We hire out and fly small camera drones for indoor and close-up filming, and we repair them ourselves.
We need a ducted four-rotor camera drone of the 3-inch class, flown on six lithium cells.

1. Volume: 1,500 a year.
2. Every propeller is ringed. The whole drone is at most 210 mm long and 210 mm wide.
3. At most 300 g without battery, cameras and video unit.
4. Supply: 21 to 25.2 V through a built-in male XT60 plug, 60 A at most.
5. Each rotor gives 5.8 N on a full battery, and the frame bears it. Propellers are 76 mm, on the usual seat: 1.5 mm shaft and two M2 screws 5 mm apart. Motors mount with four M2 screws on a 12 mm circle, so that ordinary spares fit.
6. It carries a 145 g battery, whose seat bears 8 N, and an 80 g action camera on the standard two-finger base with an M5 bolt.
7. Flight camera: 20 mm wide, 19.5 mm high, reaching 10 mm behind its pivot, with a second M2 screw 8 mm behind the pivot. It tilts from level to 35 degrees up.
8. Video unit: 32.5 x 30.5 x 14.5 mm, corners rounded 1 mm, M2 holes on a 25.5 mm square, 9 V at 1 A. Its heat must get out, and its socket and card must be reachable with the drone closed. Its antenna stem, 3 to 3.5 mm thick, stands at the tail.
9. A propeller is changed with one key. A broken guard is replaced without soldering.
10. A USB-C port is reachable with the drone closed.
11. It flies in dry weather at 0 to 40 °C and is stored in damp vans.
12. The maker moulds plastics and machines small metal parts. It stocks no carbon-fibre sheet, and its presses do not fill polycarbonate thinner than 1 mm.

# The design

**What the rotors must lift**

I allow 266.5 g for the drone. With battery (145 g), action camera (80 g) and a video unit of about 36 g with its flight camera, it flies at 528 g, or 5.2 N. Hover takes 1.3 N a rotor. Full thrust is 4 x 5.8 = 23.2 N, about 4.5 times the weight.

The load cases are 5.8 N upward at each motor, 8 N from the battery on the deck, and about 4.3 N from the action camera (80 g at 5.5 g, above the 4.5 g that full thrust gives).

**Five choices that set the layout**

| Question | Chosen | Turned down | Why |
|---|---|---|---|
| Propellers | Below the deck | Above it | The battery strap rises from its anchors about 34 mm from the rear rotor axes, inside the 38 mm propeller radius. |
| Rotor spacing | 92.6 mm | 83 mm, rings back to back | At 83 mm the duct walls come within 58.7 - 41.5 = 17.2 mm of the centre; the control board needs 19 mm. |
| Guard | One moulding, with the electronics housing | Four bolted rings | At three screws a ring, that is twelve joints plus a separate housing. The price is that one cracked ring scraps the whole guard. |
| Deck | 3 mm phenolic laminate | Aluminium of equal mass, about 1.5 mm | The anchor screws' countersinks are 1.15 mm deep and would leave about 0.4 mm. |
| Video unit | In the belly | On the deck | On top it would lift the battery by 14.5 mm or more. |

The lip radius is 47 mm, so the drone measures 92.6 + 2 x 47 = 186.6 mm both ways.

**Ducts that become the housing**

The guard is PA6 with a 1.8 mm skin and 1 degree of draft. Its bell mouths sweep up into the housing walls. The propeller tips clear the duct by about 2.0 mm at the outer rings and 1.7 mm at the housing. The mould parts at the lip and at the foot of each duct, and a short slide in each duct forms the vents. A 15.4 x 12 mm window to the video unit is milled afterwards through the front right duct wall.

Nylon grows in damp. The deck's and cover's holes for the guard's screws are therefore 2.6 mm for M2. Over the 107.5 mm between the end deck screws, that allows 0.6 mm of growth. PA6 grows about 0.7 % from dry to half-humid air, already 0.75 mm there and 1.1 mm over the 155 mm between the cover's end screws, and more in a damp van, so the end holes of deck and cover, the tail clamp's included, must become slots.

**Motor and propeller**

The motor is an outrunner with a 20 x 4 mm stator, wound for 2,650 rpm/V, which gives 3.6 mN m/A.

- Power: 5.8 N through an open 76 mm disc takes at least √(5.8³ / (2 x 1.2 x 0.00454)) = 134 W. A quarter of the plug's 60 A gives 15 A x 25.2 V = 378 W, so 36 % overall efficiency is enough.
- Torque: 15 A gives 0.054 N m, against a peak of 0.060 and a steady rating of 0.029 N m. Full throttle is for bursts. Hover needs about 0.012 N m by proportion.
- Bearings: two 683s. Thrust pushes the cap against the shaft's collar and the collar against the inner rings, so the press fit does not carry it.
- Propeller screws: 0.054 N m / 5 mm = 11 N each. Thrust presses the hub onto the cap.

The shaft's end screw is reached through a 5 mm hole in the deck. Undone, it lets the bell slide out, so a bent shaft needs no soldering. A new stator does: three joints.

The blades are about 0.6 mm thick at the tip, under our presses' limit for polycarbonate, so they are PA6.

**Nose: two cameras close together**

Two aluminium cheeks stand 20.4 mm apart, and soft liners close the gap to 20 mm. A 3.8 mm cross bar joins the cheeks and carries the front of the action camera mount. The bar's axis is 15.8 mm above the flight camera's pivot and 1.1 mm behind it. At 35 degrees the camera clears the mount's 7.2 mm eyes by 15.8 cos 35° + 1.1 sin 35° - 9.75 - 3.6 = 0.2 mm. Its lower rear corner clears the guard by 0.3 mm. Level, it clears the mount's arms by 1.0 mm.

**Belly: board, video unit, heat**

The control board hangs under the deck in four grommets, turned 45 degrees so that its flats face the ducts. The video unit sits below it on a finned heat sink in the bottom cover's window. The board feeds it 9 V at 1 A through a six-way socket, which is not drawn. The unit's top is 1.7 mm under the board screws' tips, and its rear corner is 0.4 mm from the capacitor. The fins stay 1.5 mm off the floor, and the unit's screw heads 1.3 mm.

**Pieces**

| Piece | Material | Process |
|---|---|---|
| Guard, plug clamps, propellers | PA6 | Injection moulded |
| Main plate 3 mm, bottom cover 1.5 mm | Phenolic laminate | Routed |
| Cheeks, strap anchors | Aluminium 7075-T6 | Milled, anodised |
| Heat sink | Aluminium 6061-T6 | Milled, anodised |
| Cross bar | Aluminium 6061-T6 | Turned, anodised |
| Motor bases, bell caps | Aluminium 7075-T6 | Turned, milled, anodised |
| Shafts | Stainless steel 420 | Turned, hardened, ground |
| Flux rings | Free-cutting steel | Turned, nickel plated |
| Bearing spacers | Brass | Turned |
| Camera liners, antenna holder | TPU | Injection moulded |
| Action camera mount | PETG | Printed |
| Thermal pad; battery pad | Silicone; chloroprene rubber | Die cut |
| Control board, USB board | FR4 | Etched and reflowed |

Wound stators, magnets, bearings, plug, capacitor, receiver, strap, inserts and screws are bought.

**Wiring that lifts out with the deck**

Three leads a motor run in a flat sleeve under each arm and through an open notch in the housing. The two 3.5 mm battery leads lie in an open saddle at the tail. None of these leads passes through a closed hole in the guard. The USB and receiver leads have plugs, and loops that let the cover down.

**Assembly and repair**

1. Screw the strap anchors on top of the deck, and the finished motors under it.
2. Solder the battery, USB and receiver leads into the board on the bench. Hang the board, fit the plug, solder the motor leads and the plug's cups on the open underside, and test on a battery.
3. Fit the action camera mount and antenna holder. Melt eight brass inserts into the guard, lower the deck into it and drive four screws.
4. Fit the cross bar and cheeks. Plug in the cover and close it with six screws.
5. Fit propellers, battery pad and strap.

To change a guard, take off and unplug the cover, remove the two bar screws and four deck screws, and lift the deck out.

**Check against the brief**

| Need | Verdict |
|---|---|
| 1,500 a year | Processes chosen for it; moulds and fixtures still to be designed; not costed |
| 210 x 210 mm, ringed propellers | Met: 186.6 x 186.6 mm |
| 300 g | Met on the mass budget, 266.5 g; weigh the first article |
| XT60, 60 A | Plug fitted; the motors could draw 4 x 17 = 68 A, so the flight controller is to hold the throttle back at 60 A; plug and board temperature at full throttle to be tested |
| 5.8 N a rotor | To be tested |
| Frame under 5.8 N a motor | To be tested; about 11 MPa estimated in a front arm |
| Propeller seat, motor circle | Met: 1.5 mm shaft, two M2 5 mm apart, four M2 on 12 mm; propellers with hubs thinner than 7 mm need shorter screws |
| Battery, 8 N | 8 N midway between the side screws gives 8 x 58 / 4 = 116 N mm, or 3.5 MPa in the deck's 22 x 3 mm waist; phenolic laminate bears over 70; to be tested |
| Action camera | Base and bolt fit (3.3 mm gaps, 5.3 mm hole); strength with 80 g to be tested |
| Flight camera tilt | Met on nominal sizes only, by 0.2 mm at 35 degrees, which 0.1 mm of play at the bar and 0.1 mm at the pivot use up; the bar must rise or the eyes get slimmer; to be tested with printed mounts |
| Video unit | Fits, 0.4 mm from the capacitor; fin temperature at 9 W, also without propeller wind, to be worked out; cooling and reach through the window to be tested |
| Antenna stem | Met at 3 mm, as the ribs leave 2.8 mm; to be tested at 3.5 mm, which presses the ribs flat |
| Propeller with one key | Met: two screws, 1.5 mm key |
| Guard without soldering | Met, if spare guards come with their eight inserts fitted |
| USB-C | Board and tail notch leave room for the port, which is not drawn; to be tested with thick plugs |
| 0 to 40 °C, damp storage | Open until the end holes of deck, tail clamp and cover are slotted; to be tested |

The weakest choice is the deck: phenolic is about a sixth as stiff as carbon fibre, so arm flex and vibration in the picture need an early flight test. The motors are open to dust. The propellers' thin edges may fill badly, and must be thickened if a moulding trial shows it, and flight time is unproven.

design.py (build123d, millimetres) builds the pieces and their assembly, and ends with product, the parts list, where each made piece names the folder of its shop programs. Its other words: bodies: what moves as one, the first standing still; joins: how the copies of a body hold; joints: a tree, each at 0 in the pose drawn; cables: drawn only; order: each copy with the way it comes from, and how far; show: about six seconds of the product at work; in_place: wound, tied or threaded where it sits; carries: the load of its use; yearly: how many are made in a year; spec: the ratings, loads, sizes and flows of such a product; drives: what moves each axis; tools: tool points with their payload; balances: it walks, flies, swims or balances. Part 1 of 2:

FILE: design.py
"""Mage Pro HD: a ducted 3-inch pusher quadcopter for six cells, as sold without video unit and battery. The nose points to -y."""

import functools
import math

from build123d import *


# ---- Layout
WHEELBASE = 131
ARM = WHEELBASE / 2 / math.sqrt(2)  # each rotor's distance from the centre planes
ROTORS = [(-ARM, ARM), (-ARM, -ARM), (ARM, -ARM), (ARM, ARM)]  # rear right, front right, front left, rear left
ROTOR_TURNS = [315, 45, 135, 225]  # each motor's leads point to the centre
GUARD_Z, DECK_Z, PLATE_Z, PLATE_T = 6, 15, 29, 3
TOP_Z = PLATE_Z + PLATE_T
M2, M2_CLEAR, M2_CORE, M2_PITCH, M2_SINK = 2, 2.2, 1.6, 0.4, 4.5
M2_WIDE = 2.6  # ISO 273 coarse, where a plate meets the guard: nylon swells with the weather
NUT_H, LOCK_COLLAR = 1.6, 0.6  # ISO 4032 and ISO 10511
WASHER_D, WASHER_T, HEAD_SEAT_D = 4.5, 0.3, 4.4  # ISO 7092, and the counterbore for an M2 cap screw
INSERT_D, INSERT_L = 3, 4

# ---- Guard
WALL, DRAFT = 1.8, 1
LIP_R, LIP_Z = 47, 13.7
BRIDGE_Y, WAIST_X = 81.2, 71.2  # the skirt's outline on the centre planes
RIM_ROWS = [(GUARD_Z, 43.4, 41.5, BRIDGE_Y, WAIST_X), (9.5, 43.55, 42, BRIDGE_Y + 0.15, WAIST_X + 0.2), (12.4, 43.7, 43.7, BRIDGE_Y + 0.3, WAIST_X + 0.6),
            (LIP_Z, LIP_R, LIP_R, BRIDGE_Y + 0.5, WAIST_X + 3.3), (DECK_Z - 0.5, LIP_R - 0.02, LIP_R - 0.02, BRIDGE_Y + 0.47, WAIST_X + 3.27),
            (DECK_Z, LIP_R - 0.45, LIP_R - 0.45, BRIDGE_Y + 0.05, WAIST_X + 2.85)]  # z, radius of the front and rear rings, bridge, waist
BAND_R, BAND_Z, BAND_ARC = 43.9, 5.4, (-109, 38)  # thicker bumper band on the outside of each front ring
GROOVE_R, GROOVE_Z = (41.1, 42.4), 9.4  # cores the band out from below
BELL_LOW = [(39.5, 3), (39.75, 11), (40.3, 14.3), (47.5, 15.3)]  # control points (r, z) of the duct where it ends at the deck
BELL_HIGH = [(39.5, 3), (39.7, 14), (40.6, 22), (45.9, 32.5)]  # and where it rises to the plate
RISE_FROM, RISE_STEP = 45, 7.5  # how far the duct has risen, at even angles round a front and a rear ring
SIDE_RISE = [0, 0, 0.03, 0.08, 0.15, 0.27, 0.45, 0.7, 0.92, 1, 1, 1, 1, 1, 1, 1]
NOSE_RISE = SIDE_RISE + [0.96, 0.74, 0.4, 0.19, 0.1, 0.07, 0.06, 0.05, 0.03, 0.01, 0, 0]
TAIL_RISE = SIDE_RISE + [1, 1, 1, 1, 1, 1, 1, 0.9, 0.6, 0.3, 0.1, 0.02, 0, 0]
NOSE_RIDGE = [(-35.5, 27.6), (-39, 23.6), (-45, 18.9), (-52, 16), (-60, 14.6)]  # (y, z)
NOSE_TOP_Y, PROW = -33, 0.25
SIDE_RIDGE = [(35.7, 29), (39, 22.8), (44, 18.2), (50, 15.9), (58, 14.6)]  # (x, z)
HORN_X = (32.6, 34.3)
TAIL_Y, TAIL_TOP_W, TAIL_FOOT_W = 80.4, 23, 48
BAY = 25.6  # half length of the opening under the plate
SIDE_SCREW_X, NOSE_SCREW = 29, (12, 77.5)
XT60_Y, CLAMP_SCREW = 69, 8.5
TOP_SCREWS_Y = (-30, XT60_Y + CLAMP_SCREW)
SADDLE_Y, SADDLE_Z, SADDLE_RAMP, SADDLE_WEB_Y = (24.5, 64.5), 20.8, 3.5, (34, 60)  # the tail is open on top, so that the deck lifts off with its wiring
BOSS_D, RIB_T = 6, 1.3
NOSE_NOTCH = (9.7, 6)
USB_NOTCH = (12.8, 7)  # the USB-C port's mouth lies flush in it
DECK_WINDOW = [(0, -57.5), (-8.6, -73.5), (8.6, -73.5)]
WEB_SLOT, DIMPLE_X, DIMPLE_D = [(59, 1.2), (68.4, 4.4)], 70.8, 1.5
FOOT_R = (39.75, 41.35)
SKID_Z, SKID_ARC, SIDE_FOOT_ARC, END_FOOT_ARC = 3.7, (52, 106), (64, 87), (194, 208)
LEAD_NOTCH_W, COAX_NOTCH_X, COAX_NOTCH_W, COAX_NOTCH_H = 9.6, 4.4, 3, 2.6
LEAD_NOTCH_FLOOR = [(18.6, 23.6), (20.6, 23.6), (22.4, 25.6), (24.6, 25.6)]  # (r, z): it leads down past the board's edge
VENT_AIM, VENT_W = 135, 1.3  # the vents run along the diagonals
VENT_SPAN, WINDOW_RING = (-44.4, -35.6), (-1, -1)
SHORT_VENTS, LONG_VENTS = (121, 128, 135), (143.5, 150.5, 158)
VENT_Z, SHORT_VENT_Z, LONG_VENT_Z = 15.75, 17.2, 22
REAR_VENT_Z = 18.5  # the long vents end under the saddle
WINDOW_AT, WINDOW_Z, WINDOW_W, WINDOW_H, WINDOW_R, WINDOW_TILT = 50.5, 15.3, 15.4, 12, 3.2, 30  # cut after moulding, over the ring

# ---- Main plate and bottom cover
MOTOR_PCD, LOBE_R, MOTOR_RELIEF_D, PLATE_CHAMFER = 12, 3, 5, 0.35
STACK = 25.5 / math.sqrt(2)  # the 25.5 mm board pattern, turned by 45 degrees
STACK_HOLES = [(STACK, 0), (0, STACK), (-STACK, 0), (0, -STACK)]
MOUNT_SCREW_Y, EAR_X, PAD_REACH = -39.8, 32.3, 8
PLATE_NOSE = [(0, -45.2, 4), (7, -38.4, 5), (15, -38.2, 14)]  # x, y, corner radius
PLATE_WAIST = [(17.6, -11.6, 2.2), (27, -5.8, 12), (EAR_X, -3.9, 1.5)]
REAR_WAIST = [(19.6, 10.4, 2.2)]
PLATE_TAIL = [(15, 38.2, 6), (7, 39, 4), (7, 56, 6), (11, 62, 4), (11, 78, 4), (3.5, 90.5, 3.5)]
ARM_WINDOW = [(41, -42.6, 1.2), (19, -23.2, 4), (7.5, -28, 1.5)]
REAR_WINDOW = [(31, 38.2, 1.2), (14, 25.3, 4), (7.5, 28, 1.5)]  # smaller, so that the strut is wide where the strap anchor's screw goes through it
COVER_T, COVER_R, COVER_Y, COVER_W, COVER_X, COVER_CHAMFER = 1.5, 40.6, 81, 30.6, 33, 0.8
COVER_Z = GUARD_Z - COVER_T
VIDEO_BAY = (33.5, 31.5)  # takes a 32.5 x 30.5 x 14.5 transmitter

# ---- Heat sink
SINK_X, SINK_Y, SINK_T, SINK_SEAT_H, SINK_SCREW_Y, SPINE_W = 24, 28.6, 1.2, 0.8, 25.5, 6.4
FIN_H, FIN_T, FIN_GAP, FINS = 1.8, 1.1, 2, 4
PAD_T, THERMAL_PAD_R = 0.5, 16

# ---- Motor: 2004 outrunner; heights above the floor
BASE_TOP_D, BASE_D, BASE_Z = 18.8, 23.6, 24.6
TUBE_D, TUBE_Z, SHOULDER_D, STEP_D = 8.6, 17.6, 9.6, 6.2
BEARING_BORE, BEARING_D, BEARING_W, UPPER_BEARING_Z = 3, 7, 3, 23.5  # 683
BASE_WINDOW_R, BASE_WINDOW_W, BASE_WINDOW_ARC, LEAD_SLOT_W = 7.1, 2.2, 22, 4.4
STATOR_D, STATOR_H, STATOR_Z, TEETH, TOOTH_W = 20, 4, 18.9, 12, 2
RING_D, RING_BORE, RING_Z, RING_H = 25.2, 23, 17.2, 6
POLES, MAGNET_T, MAGNET_H, MAGNET_ARC = 14, 1.25, 4.8, 20
COMB_H, COMB_SLOT_W = 0.8, 4.1  # teeth on the cap's rim space the magnets
CAP_Z, CAP_FACE_D, CAP_D, CAP_FLOOR_Z, CAP_RIM_Z, CAP_RIM_BORE = 14, 9, 24.4, 17.1, 18.3, 21
SPOKES, SPOKE_W, CAP_WINDOW_R = 6, 1.8, (5, 10.1)
SHAFT_TIP_D, SHAFT_TIP_Z, SHAFT_SEAT_D = 1.5, 10.8, 2
SHAFT_PRESS, RING_PRESS, JOURNAL_PLAY, GLUE_GAP, PLUG_PRESS = 0.015, 0.04, 0.01, 0.03, 0.03
SHAFT_END_Z, SHAFT_THREAD_L, RACE_D = 26.2, 4, 4.3
SPACER_D, SPACER_LAND, SPACER_LEAD_IN = 5.9, 0.3, 0.25  # the base's step centres the spacer until the shaft comes
UPPER_SEAT_Z = UPPER_BEARING_Z - 0.05  # the upper outer ring is bonded where the spacer puts it, so that the end screw loads no ball

# ---- Propeller: 76 mm, four blades, T-mount (1.5 mm shaft, two M2 screws 5 mm apart)
PROP_D, BLADES, HUB_D, HUB_H, PROP_SCREWS, ROOT_FILLET = 76, 4, 10, 7.5, 5, 1.2
BLADE_ROWS = [(3.4, 5, 20, 3.3), (8, 6.6, 25, 2.3), (14, 8.6, 22, 1.5), (21, 9.6, 17.5, 1.1), (28, 9, 14, 0.9), (34, 7.2, 12, 0.75), (38.4, 4.8, 11, 0.6)]  # radius, width, angle, thickness: 44 mm pitch
BLADE_Z = 3.1  # the sections are stacked on a straight line, so that their own pull doesn't bend them
AEROFOIL = [(0, 0, 0), (0, 0, 1.1), (0.3, 0.06, 1.6), (0.7, 0.06, 0.5), (1, 0, 0.7), (1, 0, 0)]  # control points from the nose: station and camber as shares of the width, then thickness

# ---- Nose
BAY_W, CHEEK_T, CHEEK_BEVEL, TOE_BEVEL = 20.4, 3.8, 1.6, 0.5
CHEEK_OUTLINE = [(-81.4, DECK_Z, 0), (-80, 17.8, 3), (-80, 43.8, 0), (-77.8, 47.3, 0), (-72.5, 47.3, 0), (-61.5, 40, 0), (-61.5, 21, 0), (-73.4, 18.4, 2.2), (-73.4, DECK_Z, 0)]  # y, z, radius
BAR_Y, BAR_Z, BAR_D, BAR_THREAD_L = -75.4, 44.8, 3.8, 5
CHEEK_EAR_T, CHEEK_STEP_Z, CHEEK_THREAD_L = 2, 43.6, 4.6
CAMERA_Y, CAMERA_Z, CAMERA_SLOT_R, CAMERA_TILT = -76.5, 29, 8, 35  # a 20 x 19.5 camera, 10 long behind its pivot, tilts from level to 35 degrees up
CAMERA_W, RECESS_Z, RECESS_H, RECESS_DEPTH, LINER_LEAD_IN = 20, 30.5, 17, 1.1, 0.5
LINER_T = RECESS_DEPTH + (BAY_W - CAMERA_W) / 2
PEG_D, PEG_PRESS, PEG_L, PEG_Y, PEG_PITCH = 2.5, 0.25, 2.4, -75.5, 12
LUG_Y, LUG_Z, LUG_R, LUG_T, LUG_GAP, LUG_BOLT = -54.5, 44.9, 7.5, 3, 3.3, 5.3  # three-prong action camera mount, M5
LUG_NUT_W, LUG_NUT_H, LUG_NUT_PRESS, LUG_NUT_POCKET = 8, 2.5, 0.2, 3  # ISO 4035 M5, pressed in
MOUNT_W, LUG_TOP_W, EYE_D, EYE_T, MOUNT_TAB_T = 19.7, 18, 7.2, 4.7, 2.4
EYE_KEEL_W, EYE_KEEL_H, ARM_RISE = 1.8, 2, 9  # the arms are V-shaped underneath, and pass over the flight camera

# ---- Battery strap and plug
ANCHOR_X, ANCHOR_L, ANCHOR_H, ANCHOR_FOOT, ANCHOR_FOOT_H, ANCHOR_BAR_T, ANCHOR_SLOT_H = 23.8, 26, 7.3, 4.8, 3.3, 2.6, 4.3
ANCHOR_SCREW_INSET = 2.8  # under the high side of each sloping foot, so that the blind hole keeps its roof
ANCHOR_SCREWS_Y = (ANCHOR_SCREW_INSET, ANCHOR_L - ANCHOR_SCREW_INSET)
STRAP_W, STRAP_T, PILE_T, BUCKLE_WIRE = 15, 2.3, 3.1, 1.5  # the loop pile is thicker where nothing presses it
STRAP_PATH = [(-31, 41.4, STRAP_T), (-28.7, 37.7, PILE_T), (-26.4, 34.9, STRAP_T), (-23.6, 33.7, STRAP_T), (-20.8, 35.1, STRAP_T), (-20.2, 38.6, PILE_T), (-22.6, 42, PILE_T),
              (-26.2, 44.4, STRAP_T), (-27.6, 48.5, PILE_T), (-27, 54.5, PILE_T), (-21.6, 61.4, PILE_T), (-13, 66.1, STRAP_T), (-2.6, 68.2, STRAP_T), (6, 66.2, STRAP_T),
              (12.1, 59, PILE_T), (16.2, 47.6, PILE_T), (19.1, 39.9, PILE_T), (21.3, 35.4, STRAP_T), (24.6, 33.7, STRAP_T), (29.8, 34.3, STRAP_T), (34.1, 39.6, PILE_T),
              (35, 46.5, PILE_T), (32, 54.9, PILE_T), (26.9, 61.2, PILE_T), (18.3, 66.4, PILE_T), (7.7, 69.1, STRAP_T), (-2.6, 70.2, STRAP_T), (-13, 68.1, STRAP_T),
              (-22.8, 62.7, STRAP_T), (-31.4, 56.6, STRAP_T)]  # x, z, thickness, lying slack
BUCKLE_AT, BUCKLE_SPAN, BUCKLE_TILT = (-28.1, 45.1), 6.6, 22
BATTERY_PAD_SIDE = [(7, -25, 2), (13, -17, 4), (13, 20, 4), (5.5, 27, 4), (5.5, 52, 2)]
BATTERY_PAD_T, BATTERY_PAD_HOLE_D = 2, 5
XT60_W, XT60_T, XT60_H, XT60_PITCH = 15.5, 8.1, 15.5, 7.2
GRIP_W, GRIP_H, GRIP_DEPTH, GRIP_Z = 10, 4.2, 0.6, 1.6  # the XT60's finger recesses
CLAMP_WALL, CLAMP_PLAY, CLAMP_H, CLAMP_FLANGE_W, CLAMP_FLANGE_T = 1.4, 0.1, 8.5, 8, 2.4
ANTENNA_Y, ANTENNA_D, HOLDER_HOLE_D, HOLDER_BARB, HOLDER_H = 85, 3.5, 5.4, 0.35, 8.5
HOLDER_GRIP_D, HOLDER_RIB_D, HOLDER_SEAT_D, HOLDER_SEAT_T = 2.8, 1, 2.4, 0.7  # three ribs grip a stem of 3 to 3.5

# ---- Electronics
BOARD_W, BOARD_TIP, BOARD_T, BOARD_Z, BOARD_HOLE = 38, 24.4, 1.6, 24.5, 3
TAIL_TAB, NOSE_TAB = (41, 6.5), (25.9, 4.9)  # reach and half width of the board's tabs for the battery inlet and the video socket
GROMMET_D, GROMMET_FOOT = 4.5, 0.6
MOTOR_PAD_R, MOTOR_PAD_PITCH, INLET_Y, INLET_PITCH, INLET_HOLE_D, BATTERY_LEAD_D = 16.9, 3.9, 37.9, 6.2, 3, 3.5
USB_CORES_AT, RADIO_CORES_AT, CORE_PITCH, CORE_HOLE_D, CORE_D = (15.6, 7), (-8.8, -17.6), 1.2, 0.5, 0.6  # on the board, before it is turned
SH_W, SH_L, SH_H, SH_PITCH, SH_SET_BACK = 6, 4.25, 2.9, 1, 0.8  # JST SH socket, four ways
USB_W, USB_NOSE_W, USB_TAIL_W, USB_Y, USB_T, USB_SCREWS, USB_SPACER = 17.4, 9.2, 11, (58.5, 80.4), 1.2, (5.8, 70.5), 1.5
CAPACITOR_Y, CAPACITOR_D, CAPACITOR_H, CAPACITOR_PITCH, CAPACITOR_HOLE_D = 27.2, 10, 12.5, 5, 0.8
RECEIVER_Y, RECEIVER_W, RECEIVER_T = -66, 10, 2.4
SLEEVE_FROM, SLEEVE_L, SLEEVE_W, SLEEVE_H, LEAD_D = 28.5, 20, 6.4, 2.5, 1.3

UP = (Align.CENTER, Align.CENTER, Align.MIN)
DOWN = (Align.CENTER, Align.CENTER, Align.MAX)
QUARTERS = [(1, 1), (-1, 1), (-1, -1), (1, -1)]


def polar(r, angle, x=0, y=0):
    return x + r * math.cos(math.radians(angle)), y + r * math.sin(math.radians(angle))


def lean(height, angle=DRAFT):
    return height * math.tan(math.radians(angle))


def polygon(points, plane=Plane.XY, radii=None):
    """A face through the points; a third number in a point, or radii, rounds that corner."""
    with BuildSketch(plane) as sketch:
        with BuildLine():
            Polyline(*(point[:2] for point in points), close=True)
        make_face()
        for point, radius in zip(points, radii or [sum(point[2:]) for point in points]):
            if radius:
                fillet(sketch.vertices().sort_by_distance((*point[:2], 0))[0], radius)
    return sketch.sketch.face()


def rounded(face, radius, where=lambda point: True):
    """A flat face with the sharp corners of its outline rounded."""
    rim = face.outer_wire()

    def sharp(point):
        a, b = (edge.tangent_at(point) for edge in rim.edges() if edge.distance_to(point) < 1e-5)
        return abs(a.dot(b)) < 0.999

    spots = [Vector(vertex) for vertex in rim.vertices() if where(vertex) and sharp(Vector(vertex))]
    with BuildPart() as slab:
        extrude(face, 1, dir=(0, 0, -1))
        fillet([edge for edge in slab.edges().filter_by(Axis.Z) if any(edge.distance_to(spot) < 1e-5 for spot in spots)], radius)
    return slab.faces().sort_by(Axis.Z)[-1]


def sector(r0, r1, a0, a1, z=0):
    """A piece of a flat ring about the z axis."""
    with BuildSketch(Plane.XY.offset(z)) as sketch:
        with BuildLine():
            inner = ThreePointArc(*(polar(r0, a) for a in (a0, (a0 + a1) / 2, a1)))
            outer = ThreePointArc(*(polar(r1, a) for a in (a1, (a0 + a1) / 2, a0)))
            Line(inner @ 1, outer @ 0)
            Line(outer @ 1, inner @ 0)
        make_face()
    return sketch.sketch.face()


def turned(points):
    """A solid of revolution about z through (r, z) points."""
    with BuildPart() as part:
        revolve(polygon(points, Plane.XZ), Axis.Z)
    return part.part


def at_ring(shape, sx, sy):
    """A shape drawn about the axis of the ring at (+x, -y), mirrored to the ring on side sx, sy."""
    shape = shape.moved(Location((ARM, -ARM, 0)))
    shape = shape.mirror(Plane.YZ) if sx < 0 else shape
    return shape.mirror(Plane.XZ) if sy > 0 else shape


# ---------------------------------------------------------------- guard

def clover(z, front, rear, bridge, waist):
    """The outline of four rings, joined by hollow arcs that cross the centre planes at y = bridge and x = waist."""
    def blend(radius, reach):
        return (ARM ** 2 + (reach - ARM) ** 2 - radius ** 2) / (2 * (radius - reach + ARM))

    r = blend((front + rear) / 2, waist)
    shift = ((front + r) ** 2 - (rear + r) ** 2) / (4 * ARM)
    hollow = Vector(ARM + math.sqrt((front + r) ** 2 - (ARM + shift) ** 2), shift)
    with BuildSketch(Plane.XY.offset(z)) as sketch:
        with BuildLine():
            ends = []
            for sy, radius in ((-1, front), (1, rear)):
                centre = Vector(ARM, sy * ARM)
                start, end = (centre + (point - centre).normalized() * radius for point in (Vector(0, sy * (bridge + blend(radius, bridge))), hollow))
                ThreePointArc((-start.X, start.Y), (0, sy * bridge), start)
                for sx in (1, -1):
                    ThreePointArc(*((sx * p.X, p.Y) for p in (start, Vector(*polar(radius, sy * 45, *tuple(centre)[:2])), end)))
                ends.append(end)
            for sx in (1, -1):
                ThreePointArc(*((sx * p.X, p.Y) for p in (ends[0], hollow - Vector(r, 0), ends[1])))
        make_face()
    return sketch.sketch.face()


def bell(angle, rise, wall):
    """The duct's air on one radial plane; with wall, grown by the duct's skin."""
    points = [Vector(*(a + (b - a) * rise for a, b in zip(low, high))) for low, high in zip(BELL_LOW, BELL_HIGH)]
    ways = [(b - a).normalized() for a, b in zip(points, points[1:])]
    normals = [Vector(way.Y, -way.X) for way in ways]
    points = [p + (a + b) * (wall / (1 + a.dot(b))) for p, a, b in zip(points, normals[:1] + normals, normals + normals[-1:])]
    top, core = TOP_Z + 3, 30
    with BuildSketch(Plane.XZ.rotated((0, 0, angle))) as sketch:
        with BuildLine():
            Bezier(*points)
            Polyline(points[-1], (points[-1].X + 0.3, top), (core, top), (core, 0), (points[0].X, 0), points[0])
        make_face()
    return sketch.sketch.face()


@functools.cache
def duct(side, wall=0.0):
    """The air in a front (-1) or rear (1) duct: a bell mouth that sweeps up into the housing's wall."""
    rises = NOSE_RISE if side < 0 else TAIL_RISE
    sweep_angle = RISE_STEP * (len(rises) - 1)
    with BuildPart() as air:
        loft([bell(RISE_FROM + k * RISE_STEP, rise, wall) for k, rise in enumerate(rises)])
        revolve(bell(RISE_FROM + sweep_angle, 0, wall), Axis.Z, 360 - sweep_angle)
        Cylinder(33, TOP_Z + 3, align=UP)
    return air.part


def ridge(points, plane, back, top):
    """Side view of the housing: flat on top, then falling along the points to the deck."""
    with BuildSketch(plane) as sketch:
        with BuildLine():
            Spline(*points)
            Polyline(points[-1], (points[-1][0], GUARD_Z + 4), (back, GUARD_Z + 4), *top, points[0])
        make_face()
    return sketch.sketch.face()


@functools.cache
def mound(wall=0.0):
    """The raised housing before the ducts cut it; with wall, the room under its skin."""
    top, low, reach = PLATE_Z - wall, GUARD_Z + 4, SIDE_RIDGE[-1][0] + 2

    def under(points, way):
        steep = [math.atan2(a[1] - b[1], abs(b[0] - a[0])) for a, b in zip(points[:1] + points[:-1], points[1:] + points[-1:])]
        return [(u - way * wall * math.sin(s), z - wall * math.cos(s)) for (u, z), s in zip(points, steep)]

    flank = under(SIDE_RIDGE, 1)
    with BuildPart() as half:
        extrude(ridge(under(NOSE_RIDGE, -1), Plane.YZ, 40, [(40, top), (NOSE_TOP_Y + wall / 3, top)]), reach * math.hypot(1, PROW), dir=Vector(1, PROW, 0).normalized())
        extrude(ridge(flank, Plane.XZ, -1, [(-1, TOP_Z), (flank[0][0] - 1.6, TOP_Z)]), 70, both=True, mode=Mode.INTERSECT)
    with BuildPart() as tail:
        crown, foot = TAIL_TOP_W / 2 - 0.4 * wall, TAIL_FOOT_W / 2 - 1.4 * wall + (DECK_Z - low)
        extrude(polygon([(-foot, low), (foot, low), (crown, top), (-crown, top)], Plane.XZ.offset(-30)), 60, dir=(0, 1, 0))
        extrude(polygon([(20, 0), (TAIL_Y - wall + lean(top, 2), 0), (TAIL_Y - wall, top), (TAIL_Y - wall, TOP_Z), (20, TOP_Z)], Plane.YZ), 40, both=True, mode=Mode.INTERSECT)
    with BuildPart() as whole:
        add([half.part, half.part.mirror(Plane.YZ), tail.part])
    return whole.part


@functools.cache
def guard_room(wall=WALL):
    """The hollow under the guard's skin, open to the bottom cover and the main plate."""
    low, roof, sides = GUARD_Z - 1, DECK_Z - wall, 12.5 + WALL - wall
    ends = {-1: 21.5 + WALL - wall, 1: 22.5 + WALL - wall}
    cross = [(sx * x, sy * y) for sx, sy in QUARTERS for x, y in [(90, sides), (40, sides), (ends[sy], 40), (ends[sy], 90)][::sx * sy]]
    with BuildPart() as limit:
        extrude(polygon(cross, Plane.XY.offset(low)), TOP_Z, taper=DRAFT)
    with BuildPart() as room:
        loft([clover(z, *(size - inset for size in RIM_ROWS[0][1:])) for inset, z in ((wall - 0.1, low), (wall + 0.1, roof))], ruled=True)
        add(mound(wall))
        extrude(polygon([(sx * (BAY + WALL - wall), sy * (BAY + WALL - wall)) for sx, sy in QUARTERS], Plane.XY.offset(PLATE_Z - 4)), 5, taper=DRAFT)
        add(limit.part, mode=Mode.INTERSECT)
        add([at_ring(duct(sy, wall), sx, sy) for sx, sy in QUARTERS], mode=Mode.SUBTRACT)
    return max(room.solids(), key=lambda solid: solid.volume)


def vent_plane():
    """The plane across the vents of a duct, through its axis; its normal points from the wall to the rotor."""
    return Plane((0, 0, 0), polar(1, VENT_AIM + 90), polar(-1, VENT_AIM))


@functools.cache
def vents(quarter):
    """Prisms through the housing's wall: slanted vents, fewer where the service window takes their place."""
    plane, window, top = vent_plane(), quarter == WINDOW_RING, LONG_VENT_Z if quarter[1] < 0 else REAR_VENT_Z
    bow = (top - VENT_Z) / (LONG_VENT_Z - VENT_Z)

    def seen(angle, z):
        point = plane.to_local_coords(Vector(*polar(40.2 + (z - VENT_Z) / 5, angle), z))
        return Vector(point.X, point.Y)

    with BuildSketch(plane.offset(VENT_SPAN[0])) as sketch:
        for angle in () if window else SHORT_VENTS:
            SlotArc(Edge.make_line(seen(angle - 0.6, VENT_Z), seen(angle + 0.6, SHORT_VENT_Z)), VENT_W)
        for angle in LONG_VENTS[window:]:
            SlotArc(Edge.make_three_point_arc(seen(angle - 1.5 * bow, VENT_Z), seen(angle + 1.2 * bow, (VENT_Z + top) / 2), seen(angle + bow, top)), VENT_W)
    return [Solid.extrude(face, plane.z_dir * (VENT_SPAN[1] - VENT_SPAN[0])) for face in sketch.sketch.faces()]


def window_plane():
    """On the wall in the middle of the service window, looking out over the ring."""
    way = (*polar(-math.cos(math.radians(WINDOW_TILT)), WINDOW_AT), math.sin(math.radians(WINDOW_TILT)))
    return Plane((*polar(40.3, WINDOW_AT, WINDOW_RING[0] * ARM, WINDOW_RING[1] * ARM), WINDOW_Z), polar(1, WINDOW_AT - 90), way)


def window_face():
    with BuildSketch(window_plane()) as sketch:
        RectangleRounded(WINDOW_W, WINDOW_H, WINDOW_R)
    return sketch.sketch.face()


def post(x, y, z0, z1):
    """A screw boss that hangs from the skin at z1."""
    return Solid.make_cone(BOSS_D / 2, BOSS_D / 2 + lean(z1 - z0, 0.6), z1 - z0, Plane((x, y, z0)))


def rib(x, y, length, width, z0, z1):
    """A wall that hangs from the skin at z1."""
    return Solid.make_loft([Wire.make_rect(length + grow, width + grow, Plane((x, y, z))) for grow, z in ((0, z0), (2 * lean(z1 - z0, 0.6), z1))], ruled=True)


def tab(arc, z0, z1, slope):
    """A foot under the duct's wall, narrowing downward."""
    thin = lean(z1 - z0, 1.5)
    return Solid.make_loft([sector(FOOT_R[0] + thin, FOOT_R[1] - thin, arc[0] + slope, arc[1] - slope, z0).outer_wire(), sector(*FOOT_R, *arc, z1).outer_wire()], ruled=True)


def top_openings():
    """Prisms for what the top of the guard opens: nose deck, side webs, the plug's solder cups."""
    (x0, y0), (x1, y1) = WEB_SLOT
    faces = [(polygon(DECK_WINDOW, radii=(1.5, 1, 1)), DECK_Z - WALL - 0.6, DECK_Z + 1)]
    faces += [(polygon([(s * x0, -y0), (s * x1, -y1), (s * x1, y1), (s * x0, y0)][::s], radii=(0.8, 1, 1, 0.8)), DECK_Z - WALL - 0.6, DECK_Z + 1) for s in (1, -1)]
    cups = [(5.9, SADDLE_Y[1] + 1.5), (5.9, XT60_Y + 2.4, 2), (-5.9, XT60_Y + 2.4, 2), (-5.9, SADDLE_Y[1] + 1.5)]  # open to the saddle
    faces += [(polygon(cups), PLATE_Z - WALL - 1.4, PLATE_Z + 1)]
    return [Solid.extrude(face.moved(Location((0, 0, z0))), (0, 0, z1 - z0)) for face, z0, z1 in faces]


def deck_notches():
    """Open ways for what hangs under the deck: motor leads, the board's nose, its tail with the battery leads, and the video antenna's lead."""
    top, (y0, y1), (reach, half) = PLATE_Z + 1, SADDLE_Y, NOSE_TAB
    notch = Solid.extrude(polygon([*LEAD_NOTCH_FLOOR, (LEAD_NOTCH_FLOOR[-1][0], top), (LEAD_NOTCH_FLOOR[0][0], top)], Plane.XZ.offset(LEAD_NOTCH_W / 2)), (0, LEAD_NOTCH_W, 0))
    saddle = Solid.extrude(polygon([(y0, SADDLE_Z), (y1, SADDLE_Z), (y1 + SADDLE_RAMP, top), (y0 - SADDLE_RAMP, top)], Plane.YZ.offset(-TAIL_TOP_W / 2)), (TAIL_TOP_W, 0, 0))
    nose = Solid.make_box(2 * half + 1, 3, 4, Plane((-half - 0.5, -reach - 0.6, top - 4)))
    coax = Solid.make_box(COAX_NOTCH_W, 5, COAX_NOTCH_H + 1, Plane((COAX_NOTCH_X, TAIL_Y - 4, PLATE_Z - COAX_NOTCH_H)))
    return [notch.rotate(Axis.Z, turn) for turn in ROTOR_TURNS] + [saddle, nose, coax]


@functools.cache
def guard_shell():
    """The guard without its vents."""
    with BuildPart() as rim:
        loft([clover(*row) for row in RIM_ROWS], ruled=True)
    with BuildPart() as band:
        inner = GROOVE_R[1] - 0.3
        revolve(polygon([(inner, GUARD_Z + 0.3), (inner + 0.4, BAND_Z), (BAND_R - 0.3, BAND_Z), (BAND_R, BAND_Z + 0.4), (BAND_R + 0.3, LIP_Z - 0.4), (inner + 1.6, LIP_Z - 0.4)],
                        Plane.XZ.rotated((0, 0, BAND_ARC[0]))), Axis.Z, BAND_ARC[1] - BAND_ARC[0])
        loft([sector(41, 46, BAND_ARC[0] + inset, BAND_ARC[1] - inset, z) for inset, z in ((2.5, BAND_Z - 0.2), (0.5, GUARD_Z + 0.5), (0.1, LIP_Z))], ruled=True, mode=Mode.INTERSECT)
    with BuildPart() as groove:
        loft([sector(GROOVE_R[0] + inset, GROOVE_R[1] - inset, BAND_ARC[0] - 15 + inset, BAND_ARC[1] + 11 - inset, z) for inset, z in ((-0.05, BAND_Z - 1), (0.08, GROOVE_Z))], ruled=True)
    with BuildPart() as feet:
        add([tab(SKID_ARC, SKID_Z, GUARD_Z, 2), tab(END_FOOT_ARC, 0, GUARD_Z, 4)])
        thin = lean(GUARD_Z - SKID_Z, 1.5) + 0.05
        loft([sector(FOOT_R[0] + inset, FOOT_R[1] - inset, SIDE_FOOT_ARC[0] + slope, SIDE_FOOT_ARC[1] - slope, z) for inset, slope, z in ((thin + 0.1, 5.2, 0), (thin, 0, SKID_Z))], ruled=True)
    with BuildPart() as room:  # bosses and ribs
        add(guard_room())
        with Locations((0, sum(SADDLE_WEB_Y) / 2, SADDLE_Z - WALL)):
            Box(TAIL_TOP_W, SADDLE_WEB_Y[1] - SADDLE_WEB_Y[0], WALL + 1, align=UP, mode=Mode.SUBTRACT)
        add([post(s * SIDE_SCREW_X, 0, GUARD_Z, PLATE_Z) for s in (1, -1)], mode=Mode.SUBTRACT)
        add([rib(s * SIDE_SCREW_X, 0, RIB_T, 24, GUARD_Z + 2, PLATE_Z) for s in (1, -1)], mode=Mode.SUBTRACT)
        for sx, sy in QUARTERS:
            add([post(sx * NOSE_SCREW[0], sy * NOSE_SCREW[1], GUARD_Z, DECK_Z if sy < 0 else PLATE_Z)], mode=Mode.SUBTRACT)
        add([post(0, y, PLATE_Z - INSERT_L - 1.8, PLATE_Z) for y in TOP_SCREWS_Y], mode=Mode.SUBTRACT)
        add(rib(0, TOP_SCREWS_Y[0], 18, RIB_T, PLATE_Z - INSERT_L - 1, PLATE_Z), mode=Mode.SUBTRACT)
    with BuildPart() as guard:
        add([rim.part, mound()])
        for s in (1, -1):
            extrude(polygon([(s * (HORN_X[0] - 0.1), PLATE_Z - 1), (s * (SIDE_RIDGE[0][0] - 0.05), PLATE_Z - 1), (s * (SIDE_RIDGE[0][0] - 0.05), PLATE_Z), (s * HORN_X[1], TOP_Z), (s * HORN_X[0], TOP_Z)], Plane.XZ), 8, both=True)
        add([at_ring(band.part, s, -1) for s in (1, -1)])
        add([at_ring(duct(sy), sx, sy) for sx, sy in QUARTERS], mode=Mode.SUBTRACT)
        add(room.part, mode=Mode.SUBTRACT)
        add([at_ring(groove.part, s, -1) for s in (1, -1)], mode=Mode.SUBTRACT)
        add([at_ring(feet.part, *quarter) for quarter in QUARTERS])
        add(top_openings(), mode=Mode.SUBTRACT)
        for s, (width, height) in ((1, NOSE_NOTCH), (-1, USB_NOTCH)):
            notch = [(-width / 2 - 0.15, GUARD_Z - 1), (width / 2 + 0.15, GUARD_Z - 1), (width / 2, GUARD_Z + height), (-width / 2, GUARD_Z + height)]
            extrude(polygon(notch, Plane.XZ.offset(s * BRIDGE_Y), (0, 0, 1, 1)), 3, both=True, mode=Mode.SUBTRACT)
        add(deck_notches(), mode=Mode.SUBTRACT)
        with Locations((DIMPLE_X, 0, DECK_Z - 0.6), (-DIMPLE_X, 0, DECK_Z - 0.6)):
            Cylinder(DIMPLE_D / 2, 1, align=UP, mode=Mode.SUBTRACT)
        seat, core = INSERT_D / 2, INSERT_D / 2 - 0.15
        low, high = GUARD_Z + INSERT_L + 0.7, PLATE_Z - INSERT_L - 0.7
        with Locations((SIDE_SCREW_X, 0), (-SIDE_SCREW_X, 0)):
            add(turned([(0, 0), (seat, 0), (seat, low), (core, low), (core - 0.12, (low + high) / 2), (core, high), (seat, high), (seat, TOP_Z), (0, TOP_Z)]), mode=Mode.SUBTRACT)
        with Locations(*[(0, y, PLATE_Z) for y in TOP_SCREWS_Y]):
            Cylinder(INSERT_D / 2, INSERT_L + 0.7, align=DOWN, mode=Mode.SUBTRACT)
        with Locations(*[(s * NOSE_SCREW[0], NOSE_SCREW[1]) for s in (1, -1)]):
            add(turned([(0, 0), (seat, 0), (seat, low), (core + 0.1, low), (core - 0.05, high), (0, high)]), mode=Mode.SUBTRACT)
        with Locations(*[(s * NOSE_SCREW[0], -NOSE_SCREW[1]) for s in (1, -1)]):
            Cylinder(M2_WIDE / 2, DECK_Z + 1, align=UP, mode=Mode.SUBTRACT)
    return guard.part


def make_guard():
    with BuildPart() as guard:
        add(guard_shell())
        add([at_ring(prism, sx, sy) for sx, sy in QUARTERS for prism in vents((sx, sy))], mode=Mode.SUBTRACT)
        extrude(window_face(), WINDOW_H / 2 + 1, both=True, mode=Mode.SUBTRACT)
    return guard.part


# ---------------------------------------------------------------- plates

MOTOR_HOLES = [polar(MOTOR_PCD / 2, angle, x, y) for x, y in ROTORS for angle in range(0, 360, 90)]
ANCHOR_HOLES = [(s * ANCHOR_X, y) for s in (1, -1) for y in ANCHOR_SCREWS_Y]
SIDE_HOLES = [(SIDE_SCREW_X, 0), (-SIDE_SCREW_X, 0)]
TOP_HOLES = SIDE_HOLES + [(0, y) for y in TOP_SCREWS_Y]
CLAMP_HOLES = [(0, XT60_Y + s * CLAMP_SCREW) for s in (-1, 1)]
PLATE_HOLES = MOTOR_HOLES + ANCHOR_HOLES + STACK_HOLES + CLAMP_HOLES[:1] + [(0, MOUNT_SCREW_Y)]
END_HOLES = [(sx * NOSE_SCREW[0], sy * NOSE_SCREW[1]) for sx, sy in QUARTERS]
SINK_HOLES = [(0, SINK_SCREW_Y), (0, -SINK_SCREW_Y)]
USB_HOLES = [(s * USB_SCREWS[0], USB_SCREWS[1]) for s in (1, -1)]
COVER_HOLES, BOTTOM_HOLES = SINK_HOLES + USB_HOLES, SIDE_HOLES + END_HOLES


@functools.cache
def plate_face():
    """Four braced arms with lobed motor pads, two ears, a nose and a tail."""
    pad = [(ARM - 5, -ARM - 3.6), (ARM, -ARM - PAD_REACH), (ARM + PAD_REACH, -ARM), (ARM, -ARM + PAD_REACH)]
    flip = lambda points, sx, sy: [(sx * x, sy * y, *r) for x, y, *r in points]
    half = PLATE_NOSE[1:] + pad + PLATE_WAIST + flip(PLATE_WAIST[1:], 1, -1)[::-1] + REAR_WAIST + flip(pad, 1, -1)[::-1] + PLATE_TAIL
    with BuildSketch() as outline:
        add(polygon(PLATE_NOSE[:1] + half + flip(half, -1, 1)[::-1]))
        with Locations(*MOTOR_HOLES):
            Circle(LOBE_R)
    with BuildSketch() as sketch:
        add(rounded(outline.face(), 1.6))
        add([polygon(flip(window, s, 1)) for window in (ARM_WINDOW, REAR_WINDOW) for s in (1, -1)], mode=Mode.SUBTRACT)
        with Locations((0, XT60_Y)):
            RectangleRounded(XT60_W + 0.7, XT60_T + 2 * (CLAMP_PLAY + CLAMP_WALL) + 0.4, 1.2, mode=Mode.SUBTRACT)
    return sketch.face()


def make_main_plate():
    with BuildPart() as plate:
        extrude(plate_face(), PLATE_T, dir=(0, 0, 1))
        chamfer(plate.faces().sort_by(Axis.Z)[-1].edges(), PLATE_CHAMFER)
        with Locations(*PLATE_HOLES):
            Hole(M2_CLEAR / 2)
        with Locations(*TOP_HOLES):
            Hole(M2_WIDE / 2)
        with Locations(*ROTORS):
            Hole(MOTOR_RELIEF_D / 2)
        with Locations((0, ANTENNA_Y)):
            Hole(HOLDER_HOLE_D / 2)
        with Locations(*ANCHOR_HOLES):
            Cone(M2_SINK / 2, M2_CLEAR / 2, (M2_SINK - M2_CLEAR) / 2, align=UP, mode=Mode.SUBTRACT)
    return plate.part


def video_bay(grow=0.0):
    with BuildSketch() as sketch:
        RectangleRounded(VIDEO_BAY[0] + 2 * grow, VIDEO_BAY[1] + 2 * grow, 1.8 + grow, rotation=45)
    return sketch.face()


@functools.cache
def cover_outline():
    """A star between the ducts, with a paddle under each bridge."""
    with BuildSketch() as outline:
        RectangleRounded(COVER_W, 2 * COVER_Y, 3.5)
        Rectangle(2 * COVER_X, 2 * COVER_X)
        with Locations(*ROTORS):
            Circle(COVER_R, mode=Mode.SUBTRACT)
    return rounded(outline.face(), 2)


@functools.cache
def cover_face():
    """With notches for the guard's feet, and the heat sink's window."""
    with BuildSketch() as notched:
        add(cover_outline())
        add([at_ring(sector(COVER_R - 2, FOOT_R[1] + 0.4, END_FOOT_ARC[0] - 3, END_FOOT_ARC[1] + 3), *quarter) for quarter in QUARTERS], mode=Mode.SUBTRACT)
    with BuildSketch() as sketch:
        add(rounded(notched.face(), 1.05, lambda v: math.hypot(abs(v.X) - ARM, abs(v.Y) - ARM) > COVER_R + 0.5))
        add(video_bay(), mode=Mode.SUBTRACT)
    return sketch.face()


def make_bottom_cover():
    with BuildPart() as cover:
        extrude(cover_outline(), COVER_T, dir=(0, 0, 1))
        chamfer(cover.faces().sort_by(Axis.Z)[0].edges(), COVER_CHAMFER)
        extrude(cover_face(), COVER_T, dir=(0, 0, 1), mode=Mode.INTERSECT)
        with Locations(*COVER_HOLES):
            Hole(M2_CLEAR / 2)
        with Locations(*BOTTOM_HOLES):
            Hole(M2_WIDE / 2)
    return cover.part


FIN_X = [SPINE_W / 2 + FIN_GAP / 2 + k * (FIN_GAP + FIN_T) for k in range(FINS)]  # the middles of the gaps
SPINE_HOLES = STACK_HOLES[1::2]


def sink_face():
    half = [(SPINE_W / 2, -SINK_Y, 1.5), (SINK_X, -3, 2), (SINK_X, 3, 2), (SPINE_W / 2, SINK_Y, 1.5)]
    return polygon(half + [(-x, y, r) for x, y, r in half[::-1]])


def make_heat_sink():
    """Under the cover, z = 0 on its underside."""
    with BuildPart() as sink:
        extrude(sink_face(), SINK_T + FIN_H, dir=(0, 0, -1))
        extrude(video_bay(-0.2), SINK_SEAT_H)
        with Locations(*[(s * x, 0, -SINK_T) for x in FIN_X[:-1] for s in (1, -1)]):
            Box(FIN_GAP, 2 * SINK_Y, FIN_H, align=DOWN, mode=Mode.SUBTRACT)
        with Locations(*[(s * (FIN_X[-1] - FIN_GAP / 2 + SINK_X / 2), 0, -SINK_T) for s in (1, -1)]):
            Box(SINK_X, 2 * SINK_Y, FIN_H, align=DOWN, mode=Mode.SUBTRACT)
        with Locations(*SINK_HOLES):
            Hole(M2 / 2)
        with Locations(*STACK_HOLES):  # the video unit's 25.5 mm pattern
            Hole(M2_CLEAR / 2)
        with Locations(*[(x, y, -SINK_T) for x, y in SPINE_HOLES]):  # its screws' heads stay clear of the ground
            Cylinder(HEAD_SEAT_D / 2, FIN_H, align=DOWN, mode=Mode.SUBTRACT)
    return sink.part


THERMAL_PAD_OUTLINE = [(x, y, 1.5) for x, y in ((THERMAL_PAD_R, 0), (0, THERMAL_PAD_R), (-THERMAL_PAD_R, 0), (0, -THERMAL_PAD_R))]


def make_thermal_pad():
    with BuildPart() as pad:
        extrude(polygon(THERMAL_PAD_OUTLINE), PAD_T)
    return pad.part

BATTERY_PAD_HOLES = [(0, STACK), (0, -STACK)]
BATTERY_PAD_OUTLINE = BATTERY_PAD_SIDE + [(-x, y, r) for x, y, r in BATTERY_PAD_SIDE[::-1]]


def make_battery_pad():
    with BuildPart() as pad:
        extrude(polygon(BATTERY_PAD_OUTLINE), BATTERY_PAD_T)
        with Locations(*BATTERY_PAD_HOLES):
            Hole(BATTERY_PAD_HOLE_D / 2)
    return pad.part


# ---------------------------------------------------------------- nose

def bevel_outline():
    """What the bevel follows: the thick part of a cheek, below the ear that takes the cross bar. It runs out toward the toe."""
    (toe, sole, _), knee, _, _, (y0, z0, _), (y1, z1, _) = CHEEK_OUTLINE[:6]
    top = [(knee[0], CHEEK_STEP_Z, 0), (y0 + (y1 - y0) * (z0 - CHEEK_STEP_Z) / (z0 - z1), CHEEK_STEP_Z, 0)]
    return [(toe - (CHEEK_BEVEL - TOE_BEVEL), sole, 0), knee, *top, *CHEEK_OUTLINE[5:]]


def camera_slot():
    """The arc in which the camera's second screw sets its tilt, about the pivot at the origin."""
    with BuildSketch() as sketch:
        SlotArc(Edge.make_three_point_arc(*(polar(CAMERA_SLOT_R, -k * CAMERA_TILT / 2) for k in range(3))), M2_CLEAR)
    return sketch.face()


PEGS = [(PEG_Y, RECESS_Z + s * PEG_PITCH / 2) for s in (1, -1)]


@functools.cache
def make_left_cheek():
    """Inner face on x = 0."""
    with BuildPart() as cheek:
        extrude(polygon(bevel_outline(), Plane.YZ), CHEEK_T, dir=(1, 0, 0))
        chamfer([edge for edge in cheek.faces().sort_by(Axis.X)[-1].edges() if edge.center().Z > DECK_Z + 0.01], CHEEK_BEVEL)
        extrude(polygon(CHEEK_OUTLINE, Plane.YZ), CHEEK_T, dir=(1, 0, 0), mode=Mode.INTERSECT)
        extrude(polygon(CHEEK_OUTLINE, Plane.YZ), CHEEK_EAR_T, dir=(1, 0, 0))
        recess = [(0, -RECESS_DEPTH), (RECESS_DEPTH, 0), (RECESS_DEPTH, RECESS_H), (0, RECESS_H + RECESS_DEPTH)]
        extrude(polygon([(x, z + RECESS_Z - RECESS_H / 2) for x, z in recess], Plane.XZ), 90, dir=(0, -1, 0), mode=Mode.SUBTRACT)
        with BuildSketch(Plane.YZ):
            with Locations((BAR_Y, BAR_Z), (CAMERA_Y, CAMERA_Z)):
                Circle(M2_CLEAR / 2)
            with Locations(*PEGS):
                Circle(PEG_D / 2)
            with Locations((CAMERA_Y, CAMERA_Z)):
                add(camera_slot())
        extrude(amount=CHEEK_T, mode=Mode.SUBTRACT)
        with BuildSketch(Plane.YZ.offset(CHEEK_EAR_T)):
            with Locations((BAR_Y, BAR_Z)):
                Circle(HEAD_SEAT_D / 2)
        extrude(amount=CHEEK_T, mode=Mode.SUBTRACT)
        with Locations((NOSE_SCREW[0] - BAY_W / 2, -NOSE_SCREW[1], DECK_Z)):
            Cylinder(M2 / 2, CHEEK_THREAD_L, align=UP, mode=Mode.SUBTRACT)
            Cylinder(M2_CORE / 2, CHEEK_THREAD_L + 2 * M2_PITCH, align=UP, mode=Mode.SUBTRACT)
    return cheek.part


def make_right_cheek():
    with BuildPart() as cheek:
        add(make_left_cheek())
        mirror(about=Plane.YZ, mode=Mode.REPLACE)
    return cheek.part


def make_camera_liner():
    """Its back lies on z = 0 with the pegs down; x runs aft from the camera's pivot. The slots are symmetric, so that one piece serves both cheeks."""
    front, rear, drop = CHEEK_OUTLINE[1][0] + 0.6 - CAMERA_Y, CHEEK_OUTLINE[5][0] - 0.6 - CAMERA_Y, RECESS_Z - CAMERA_Z
    with BuildPart() as liner:
        with BuildSketch():
            with Locations(((front + rear) / 2, 0)):
                RectangleRounded(rear - front, RECESS_H - 0.4, 1.5)
        extrude(amount=LINER_T)
        chamfer(liner.edges().group_by(Axis.Z)[-1], LINER_LEAD_IN)
        with BuildSketch():
            with Locations((0, -drop)):
                add(camera_slot())
            mirror(about=Plane.XZ)
            with Locations((0, 0), (CAMERA_SLOT_R, 0)):
                SlotCenterToCenter(2 * drop, M2_CLEAR, rotation=90)
        extrude(amount=LINER_T, mode=Mode.SUBTRACT)
        with Locations(*[(y - CAMERA_Y, z - RECESS_Z) for y, z in PEGS]):
            Cylinder((PEG_D + PEG_PRESS) / 2, PEG_L, align=DOWN)
        chamfer(liner.edges().group_by(Axis.Z)[0], 0.3)
    return liner.part


def make_cross_bar():
    with BuildPart() as bar:
        Cylinder(BAR_D / 2, BAY_W)
        chamfer(bar.edges().filter_by(GeomType.CIRCLE), 0.2)
        with Locations(Plane.XY.offset(BAY_W / 2), Plane.YX.offset(BAY_W / 2)):
            Cylinder(M2 / 2, BAR_THREAD_L, align=DOWN, mode=Mode.SUBTRACT)
            Cylinder(M2_CORE / 2, BAR_THREAD_L + 3 * M2_PITCH, align=DOWN, mode=Mode.SUBTRACT)
    return bar.part


def make_camera_mount():
    floor, tab_top, rear, inner = LUG_Z - LUG_R - 0.4, TOP_Z + MOUNT_TAB_T, MOUNT_SCREW_Y + 4.3, LUG_T / 2 + LUG_GAP
    lug = [(LUG_Y - LUG_R + 1, floor - 1), (LUG_Y + LUG_R + 1, floor - 1), (LUG_Y + LUG_R, LUG_Z), (LUG_Y - LUG_R, LUG_Z)]
    with BuildPart() as side:
        with BuildSketch(Plane.YZ.offset(inner)):
            with Locations((LUG_Y, LUG_Z)):
                Circle(LUG_R)
            add(polygon(lug))
        extrude(amount=MOUNT_W / 2 - inner)
        shoulder = [(LUG_TOP_W / 2, LUG_Z + LUG_R), (LUG_TOP_W / 2, LUG_Z + 5), (MOUNT_W / 2, LUG_Z + 3), (MOUNT_W, LUG_Z + 3), (MOUNT_W, LUG_Z + LUG_R)]
        extrude(polygon(shoulder, Plane.XZ), 90, dir=(0, -1, 0), mode=Mode.SUBTRACT)
    with BuildPart() as eye:
        aft = Vector(*polar(1, -ARM_RISE))
        with BuildSketch(Plane.YZ.offset(MOUNT_W / 2 - EYE_T)):
            with BuildLine():
                nose = CenterArc((BAR_Y, BAR_Z), EYE_D / 2, 90, 180 - ARM_RISE)
                heel = nose @ 1 + aft * (LUG_Y - 3 - BAR_Y)
                Polyline(nose @ 1, heel, (heel.X, BAR_Z + EYE_D / 2), nose @ 0)
            make_face()
        extrude(amount=EYE_T)
        chamfer([edge for edge in eye.edges().filter_by(Plane.YZ) if edge.center().Y < LUG_Y - LUG_R - 2], 0.7)
        keel = [(EYE_KEEL_W / 2, -EYE_D / 2), (EYE_T / 2, EYE_KEEL_H - EYE_D / 2), (EYE_T / 2, EYE_D)]
        across = Plane((MOUNT_W / 2 - EYE_T / 2, BAR_Y, BAR_Z), (1, 0, 0), (0, -aft.X, -aft.Y))
        extrude(polygon(keel + [(-x, z) for x, z in keel[::-1]], across), 30, both=True, mode=Mode.INTERSECT)
    with BuildPart() as mount:
        add([side.part, eye.part])
        mirror(about=Plane.YZ)
        with BuildSketch(Plane.YZ):
            with Locations((LUG_Y, LUG_Z)):
                Circle(LUG_R)
            add(polygon(lug))
        extrude(amount=LUG_T / 2, both=True)
        ramp = [(rear, TOP_Z), (MOUNT_SCREW_Y - 4.5, TOP_Z), (LUG_Y - 5.5, TOP_Z + 1.7), (LUG_Y - 10, floor + 2.2), (LUG_Y - 7.6, floor + 2.2), (LUG_Y - 4.5, floor),
                (MOUNT_SCREW_Y - 5.2, floor), (MOUNT_SCREW_Y - 3, tab_top), (rear, tab_top)]
        extrude(polygon(ramp, Plane.YZ), MOUNT_W / 2, both=True)
        with BuildSketch(Plane.YZ):
            with Locations((BAR_Y, BAR_Z)):
                Circle(BAR_D / 2 + 0.1)
            with Locations((LUG_Y, LUG_Z)):
                Circle(LUG_BOLT / 2)
        extrude(amount=MOUNT_W, both=True, mode=Mode.SUBTRACT)
        with BuildSketch(Plane.YZ.offset(-MOUNT_W / 2)):
            with Locations((LUG_Y, LUG_Z)):
                RegularPolygon((LUG_NUT_W - LUG_NUT_PRESS) / 2, 6, major_radius=False, rotation=30)
        extrude(amount=LUG_NUT_POCKET, mode=Mode.SUBTRACT)
        with Locations((0, MOUNT_SCREW_Y, TOP_Z)):
            Cylinder(M2_CLEAR / 2, MOUNT_TAB_T, align=UP, mode=Mode.SUBTRACT)
    return mount.part


# ---------------------------------------------------------------- battery

ANCHOR_COVE, ANCHOR_THREAD_L, ANCHOR_BEVEL = 2, 3.7, 0.7
ANCHOR_COVE_H = math.sqrt(ANCHOR_COVE ** 2 - (ANCHOR_COVE - (ANCHOR_FOOT - ANCHOR_BAR_T) / 2) ** 2)
ANCHOR_OUTLINE = [(0, 0), (0, ANCHOR_FOOT_H), (5, ANCHOR_H), (ANCHOR_L - 5, ANCHOR_H), (ANCHOR_L, ANCHOR_FOOT_H), (ANCHOR_L, 0), (ANCHOR_L - ANCHOR_FOOT, 0),
                  (ANCHOR_L - ANCHOR_FOOT, ANCHOR_SLOT_H, 1.6), (ANCHOR_FOOT, ANCHOR_SLOT_H, 1.6), (ANCHOR_FOOT, 0)]


def make_strap_anchor():
    with BuildPart() as anchor:
        extrude(polygon(ANCHOR_OUTLINE, Plane.YZ), ANCHOR_FOOT / 2, both=True)
        chamfer([edge for edge in anchor.edges().filter_by(Axis.Z) if abs(edge.center().Y - ANCHOR_L / 2) > ANCHOR_L / 2 - 0.1], ANCHOR_BEVEL)
        with BuildSketch(Plane.XZ):
            with Locations(*[(s * (ANCHOR_BAR_T / 2 + ANCHOR_COVE), ANCHOR_FOOT_H + ANCHOR_COVE_H + ANCHOR_H / 2) for s in (1, -1)]):
                SlotCenterToCenter(ANCHOR_H, 2 * ANCHOR_COVE, rotation=90)
        extrude(amount=-ANCHOR_L, mode=Mode.SUBTRACT)
        with Locations(*[(0, y) for y in ANCHOR_SCREWS_Y]):
            Cylinder(M2 / 2, ANCHOR_THREAD_L, align=UP, mode=Mode.SUBTRACT)
            Cylinder(M2_CORE / 2, ANCHOR_THREAD_L + 1.5 * M2_PITCH, align=UP, mode=Mode.SUBTRACT)
    return anchor.part


def buckle_ring(wire):
    place = Plane((BUCKLE_AT[0], ANCHOR_L / 2, BUCKLE_AT[1]), (polar(1, BUCKLE_TILT)[0], 0, polar(1, BUCKLE_TILT)[1]), (-polar(1, BUCKLE_TILT)[1], 0, polar(1, BUCKLE_TILT)[0]))
    with BuildSketch(place) as outline:
        RectangleRounded(BUCKLE_SPAN, STRAP_W + BUCKLE_WIRE + 2.4, 1.8)
    path = outline.sketch.face().outer_wire()
    with BuildPart() as ring:
        with BuildSketch(Plane(path @ 0, z_dir=path % 0)):
            Circle(wire / 2)
        sweep(path=path)
    return ring.part


def make_buckle():
    return buckle_ring(BUCKLE_WIRE)


def make_strap():
    """Sewn round the buckle, under the right anchor, through the buckle, over to the left anchor and back on itself."""
    line = Edge.make_spline([Vector(x, z) for x, z, _ in STRAP_PATH])

    def length(first, last):
        sides = [[Vector(x, z) + line.tangent_at(Vector(x, z)).rotate(Axis.Z, 90) * s * t / 2 for x, z, t in STRAP_PATH[first:last + 1]] for s in (1, -1)]
        with BuildSketch() as sketch:
            with BuildLine():
                one, other = Spline(*sides[0]), Spline(*sides[1])
                Line(one @ 0, other @ 0)
                Line(one @ 1, other @ 1)
            make_face()
        return sketch.face()

    with BuildPart() as strap:
        with BuildSketch(Plane.XZ.offset(-ANCHOR_L / 2)):
            add([length(0, 9), length(8, 16), length(15, len(STRAP_PATH) - 1)])
            with Locations(polar(-BUCKLE_SPAN / 2, BUCKLE_TILT, *BUCKLE_AT)):
                Circle(BUCKLE_WIRE / 2 + STRAP_T + 0.2)
            with Locations(*[polar(s * BUCKLE_SPAN / 2, BUCKLE_TILT, *BUCKLE_AT) for s in (1, -1)]):
                Circle(BUCKLE_WIRE / 2 + 0.02, mode=Mode.SUBTRACT)
        extrude(amount=STRAP_W / 2, both=True)
    return strap.part


def xt60_face(grow=0.0):
    """The XT60's keyed outline; the bevelled end, toward -x, is minus."""
    w, t, cut = XT60_W / 2 + grow, XT60_T / 2 + grow, 2.4
    return polygon([(w, t, 0.8), (cut - w, t), (-w, t - cut), (-w, cut - t), (cut - w, -t), (w, -t, 0.8)])


def make_plug_housing():
    with BuildPart() as plug:
        extrude(xt60_face(), XT60_H)
        extrude(xt60_face(-0.8).moved(Location((0, 0, XT60_H))), -7.5, mode=Mode.SUBTRACT)
        with Locations((0, 0, GRIP_Z)), GridLocations(0, XT60_T, 1, 2):
            Box(GRIP_W, 2 * GRIP_DEPTH, GRIP_H, align=UP, mode=Mode.SUBTRACT)
        with GridLocations(XT60_PITCH, 0, 2, 1):
            Hole(1.75)
    return plug.part


def make_plug_pin():
    with BuildPart() as pin:
        Cylinder(1.75, XT60_H - 1, align=UP)
        fillet(pin.edges().sort_by(Axis.Z)[-1], 0.8)
        Cylinder(2, 3.5, align=DOWN)
        with Locations((0, 0, -0.5)):
            Cylinder(1.5, 3, align=DOWN, mode=Mode.SUBTRACT)
        with Locations((0, -1.5, -1)):  # the solder cup is half open, toward the nose
            Box(4, 3, 3, align=DOWN, mode=Mode.SUBTRACT)
    return pin.part


def make_plug_clamp():
    """One of two halves round the XT60, on the plate's top: its rib lies in the plug's recess, its spigot in the plate's opening."""
    end, side, split = XT60_W / 2 + CLAMP_PLAY, XT60_T / 2 + CLAMP_PLAY, 0.15
    sole, rib_h, rib_y = GRIP_Z + CLAMP_PLAY - PLATE_T, GRIP_H - 2 * CLAMP_PLAY, side - GRIP_DEPTH
    with BuildPart() as clamp:
        with BuildSketch():
            add(polygon([(-end - CLAMP_WALL, split), (-end, split), (-end, side, 0.6), (end, side, 0.6), (end, split), (end + CLAMP_WALL, split),
                         (end + CLAMP_WALL, side + CLAMP_WALL, 2), (-end - CLAMP_WALL, side + CLAMP_WALL, 2)]))
        extrude(amount=CLAMP_H, taper=0.6)
        with BuildSketch():  # flange, spigot and rib
            add(polygon([(-CLAMP_FLANGE_W / 2 - 2, side + 0.5), (CLAMP_FLANGE_W / 2 + 2, side + 0.5), (CLAMP_FLANGE_W / 2 - 1, CLAMP_SCREW + 3.4, 2), (1 - CLAMP_FLANGE_W / 2, CLAMP_SCREW + 3.4, 2)]))
        extrude(amount=CLAMP_FLANGE_T)
        with Locations((0, side + CLAMP_WALL / 2, 0)):
            Box(XT60_W - 2.5, CLAMP_WALL, -sole, align=DOWN)
        with Locations((0, rib_y + GRIP_DEPTH, sole)):
            Box(GRIP_W - 4 * CLAMP_PLAY, 2 * GRIP_DEPTH, rib_h, align=UP)
        with Locations((0, CLAMP_SCREW)):
            Hole(M2_CLEAR / 2)
    return clamp.part


def make_antenna_holder():
    """Pushed into the plate's tail until its barb comes through."""
    bore, neck, under = ANTENNA_D / 2, HOLDER_HOLE_D / 2, -PLATE_T - 0.15
    tip, rib_top = under - 1.8, HOLDER_H - 1.5
    with BuildPart() as holder:
        add(turned([(HOLDER_SEAT_D / 2, tip), (neck - 0.3, tip), (neck + HOLDER_BARB, under - 0.3), (neck + HOLDER_BARB, under), (neck, under), (neck, 0), (neck + 0.8, 0), (neck + 0.8, 1),
                    (neck + 0.3, 1.5), (neck + 0.3 - lean(HOLDER_H), HOLDER_H), (bore + 0.3, HOLDER_H), (bore, HOLDER_H - 0.5), (bore, tip + HOLDER_SEAT_T), (HOLDER_SEAT_D / 2, tip + HOLDER_SEAT_T)]))
        with PolarLocations((HOLDER_GRIP_D + HOLDER_RIB_D) / 2, 3):
            add(turned([(0, tip + HOLDER_SEAT_T), (HOLDER_RIB_D / 2, tip + HOLDER_SEAT_T), (HOLDER_RIB_D / 2, rib_top - 1), (0.1, rib_top), (0, rib_top)]))
    return holder.part


# ---------------------------------------------------------------- motor and propeller

BASE_COVE, BASE_LAND, LEAD_IN = 9, 0.4, 0.2
BASE_WINDOWS = (135, 225, 315)
LEAD_SLOT_R = 7.6


def base_window(angle):
    with BuildSketch() as sketch:
        SlotArc(Edge.make_three_point_arc(*(polar(BASE_WINDOW_R, angle + k * BASE_WINDOW_ARC / 2) for k in (-1, 0, 1))), BASE_WINDOW_W)
    return sketch.face()
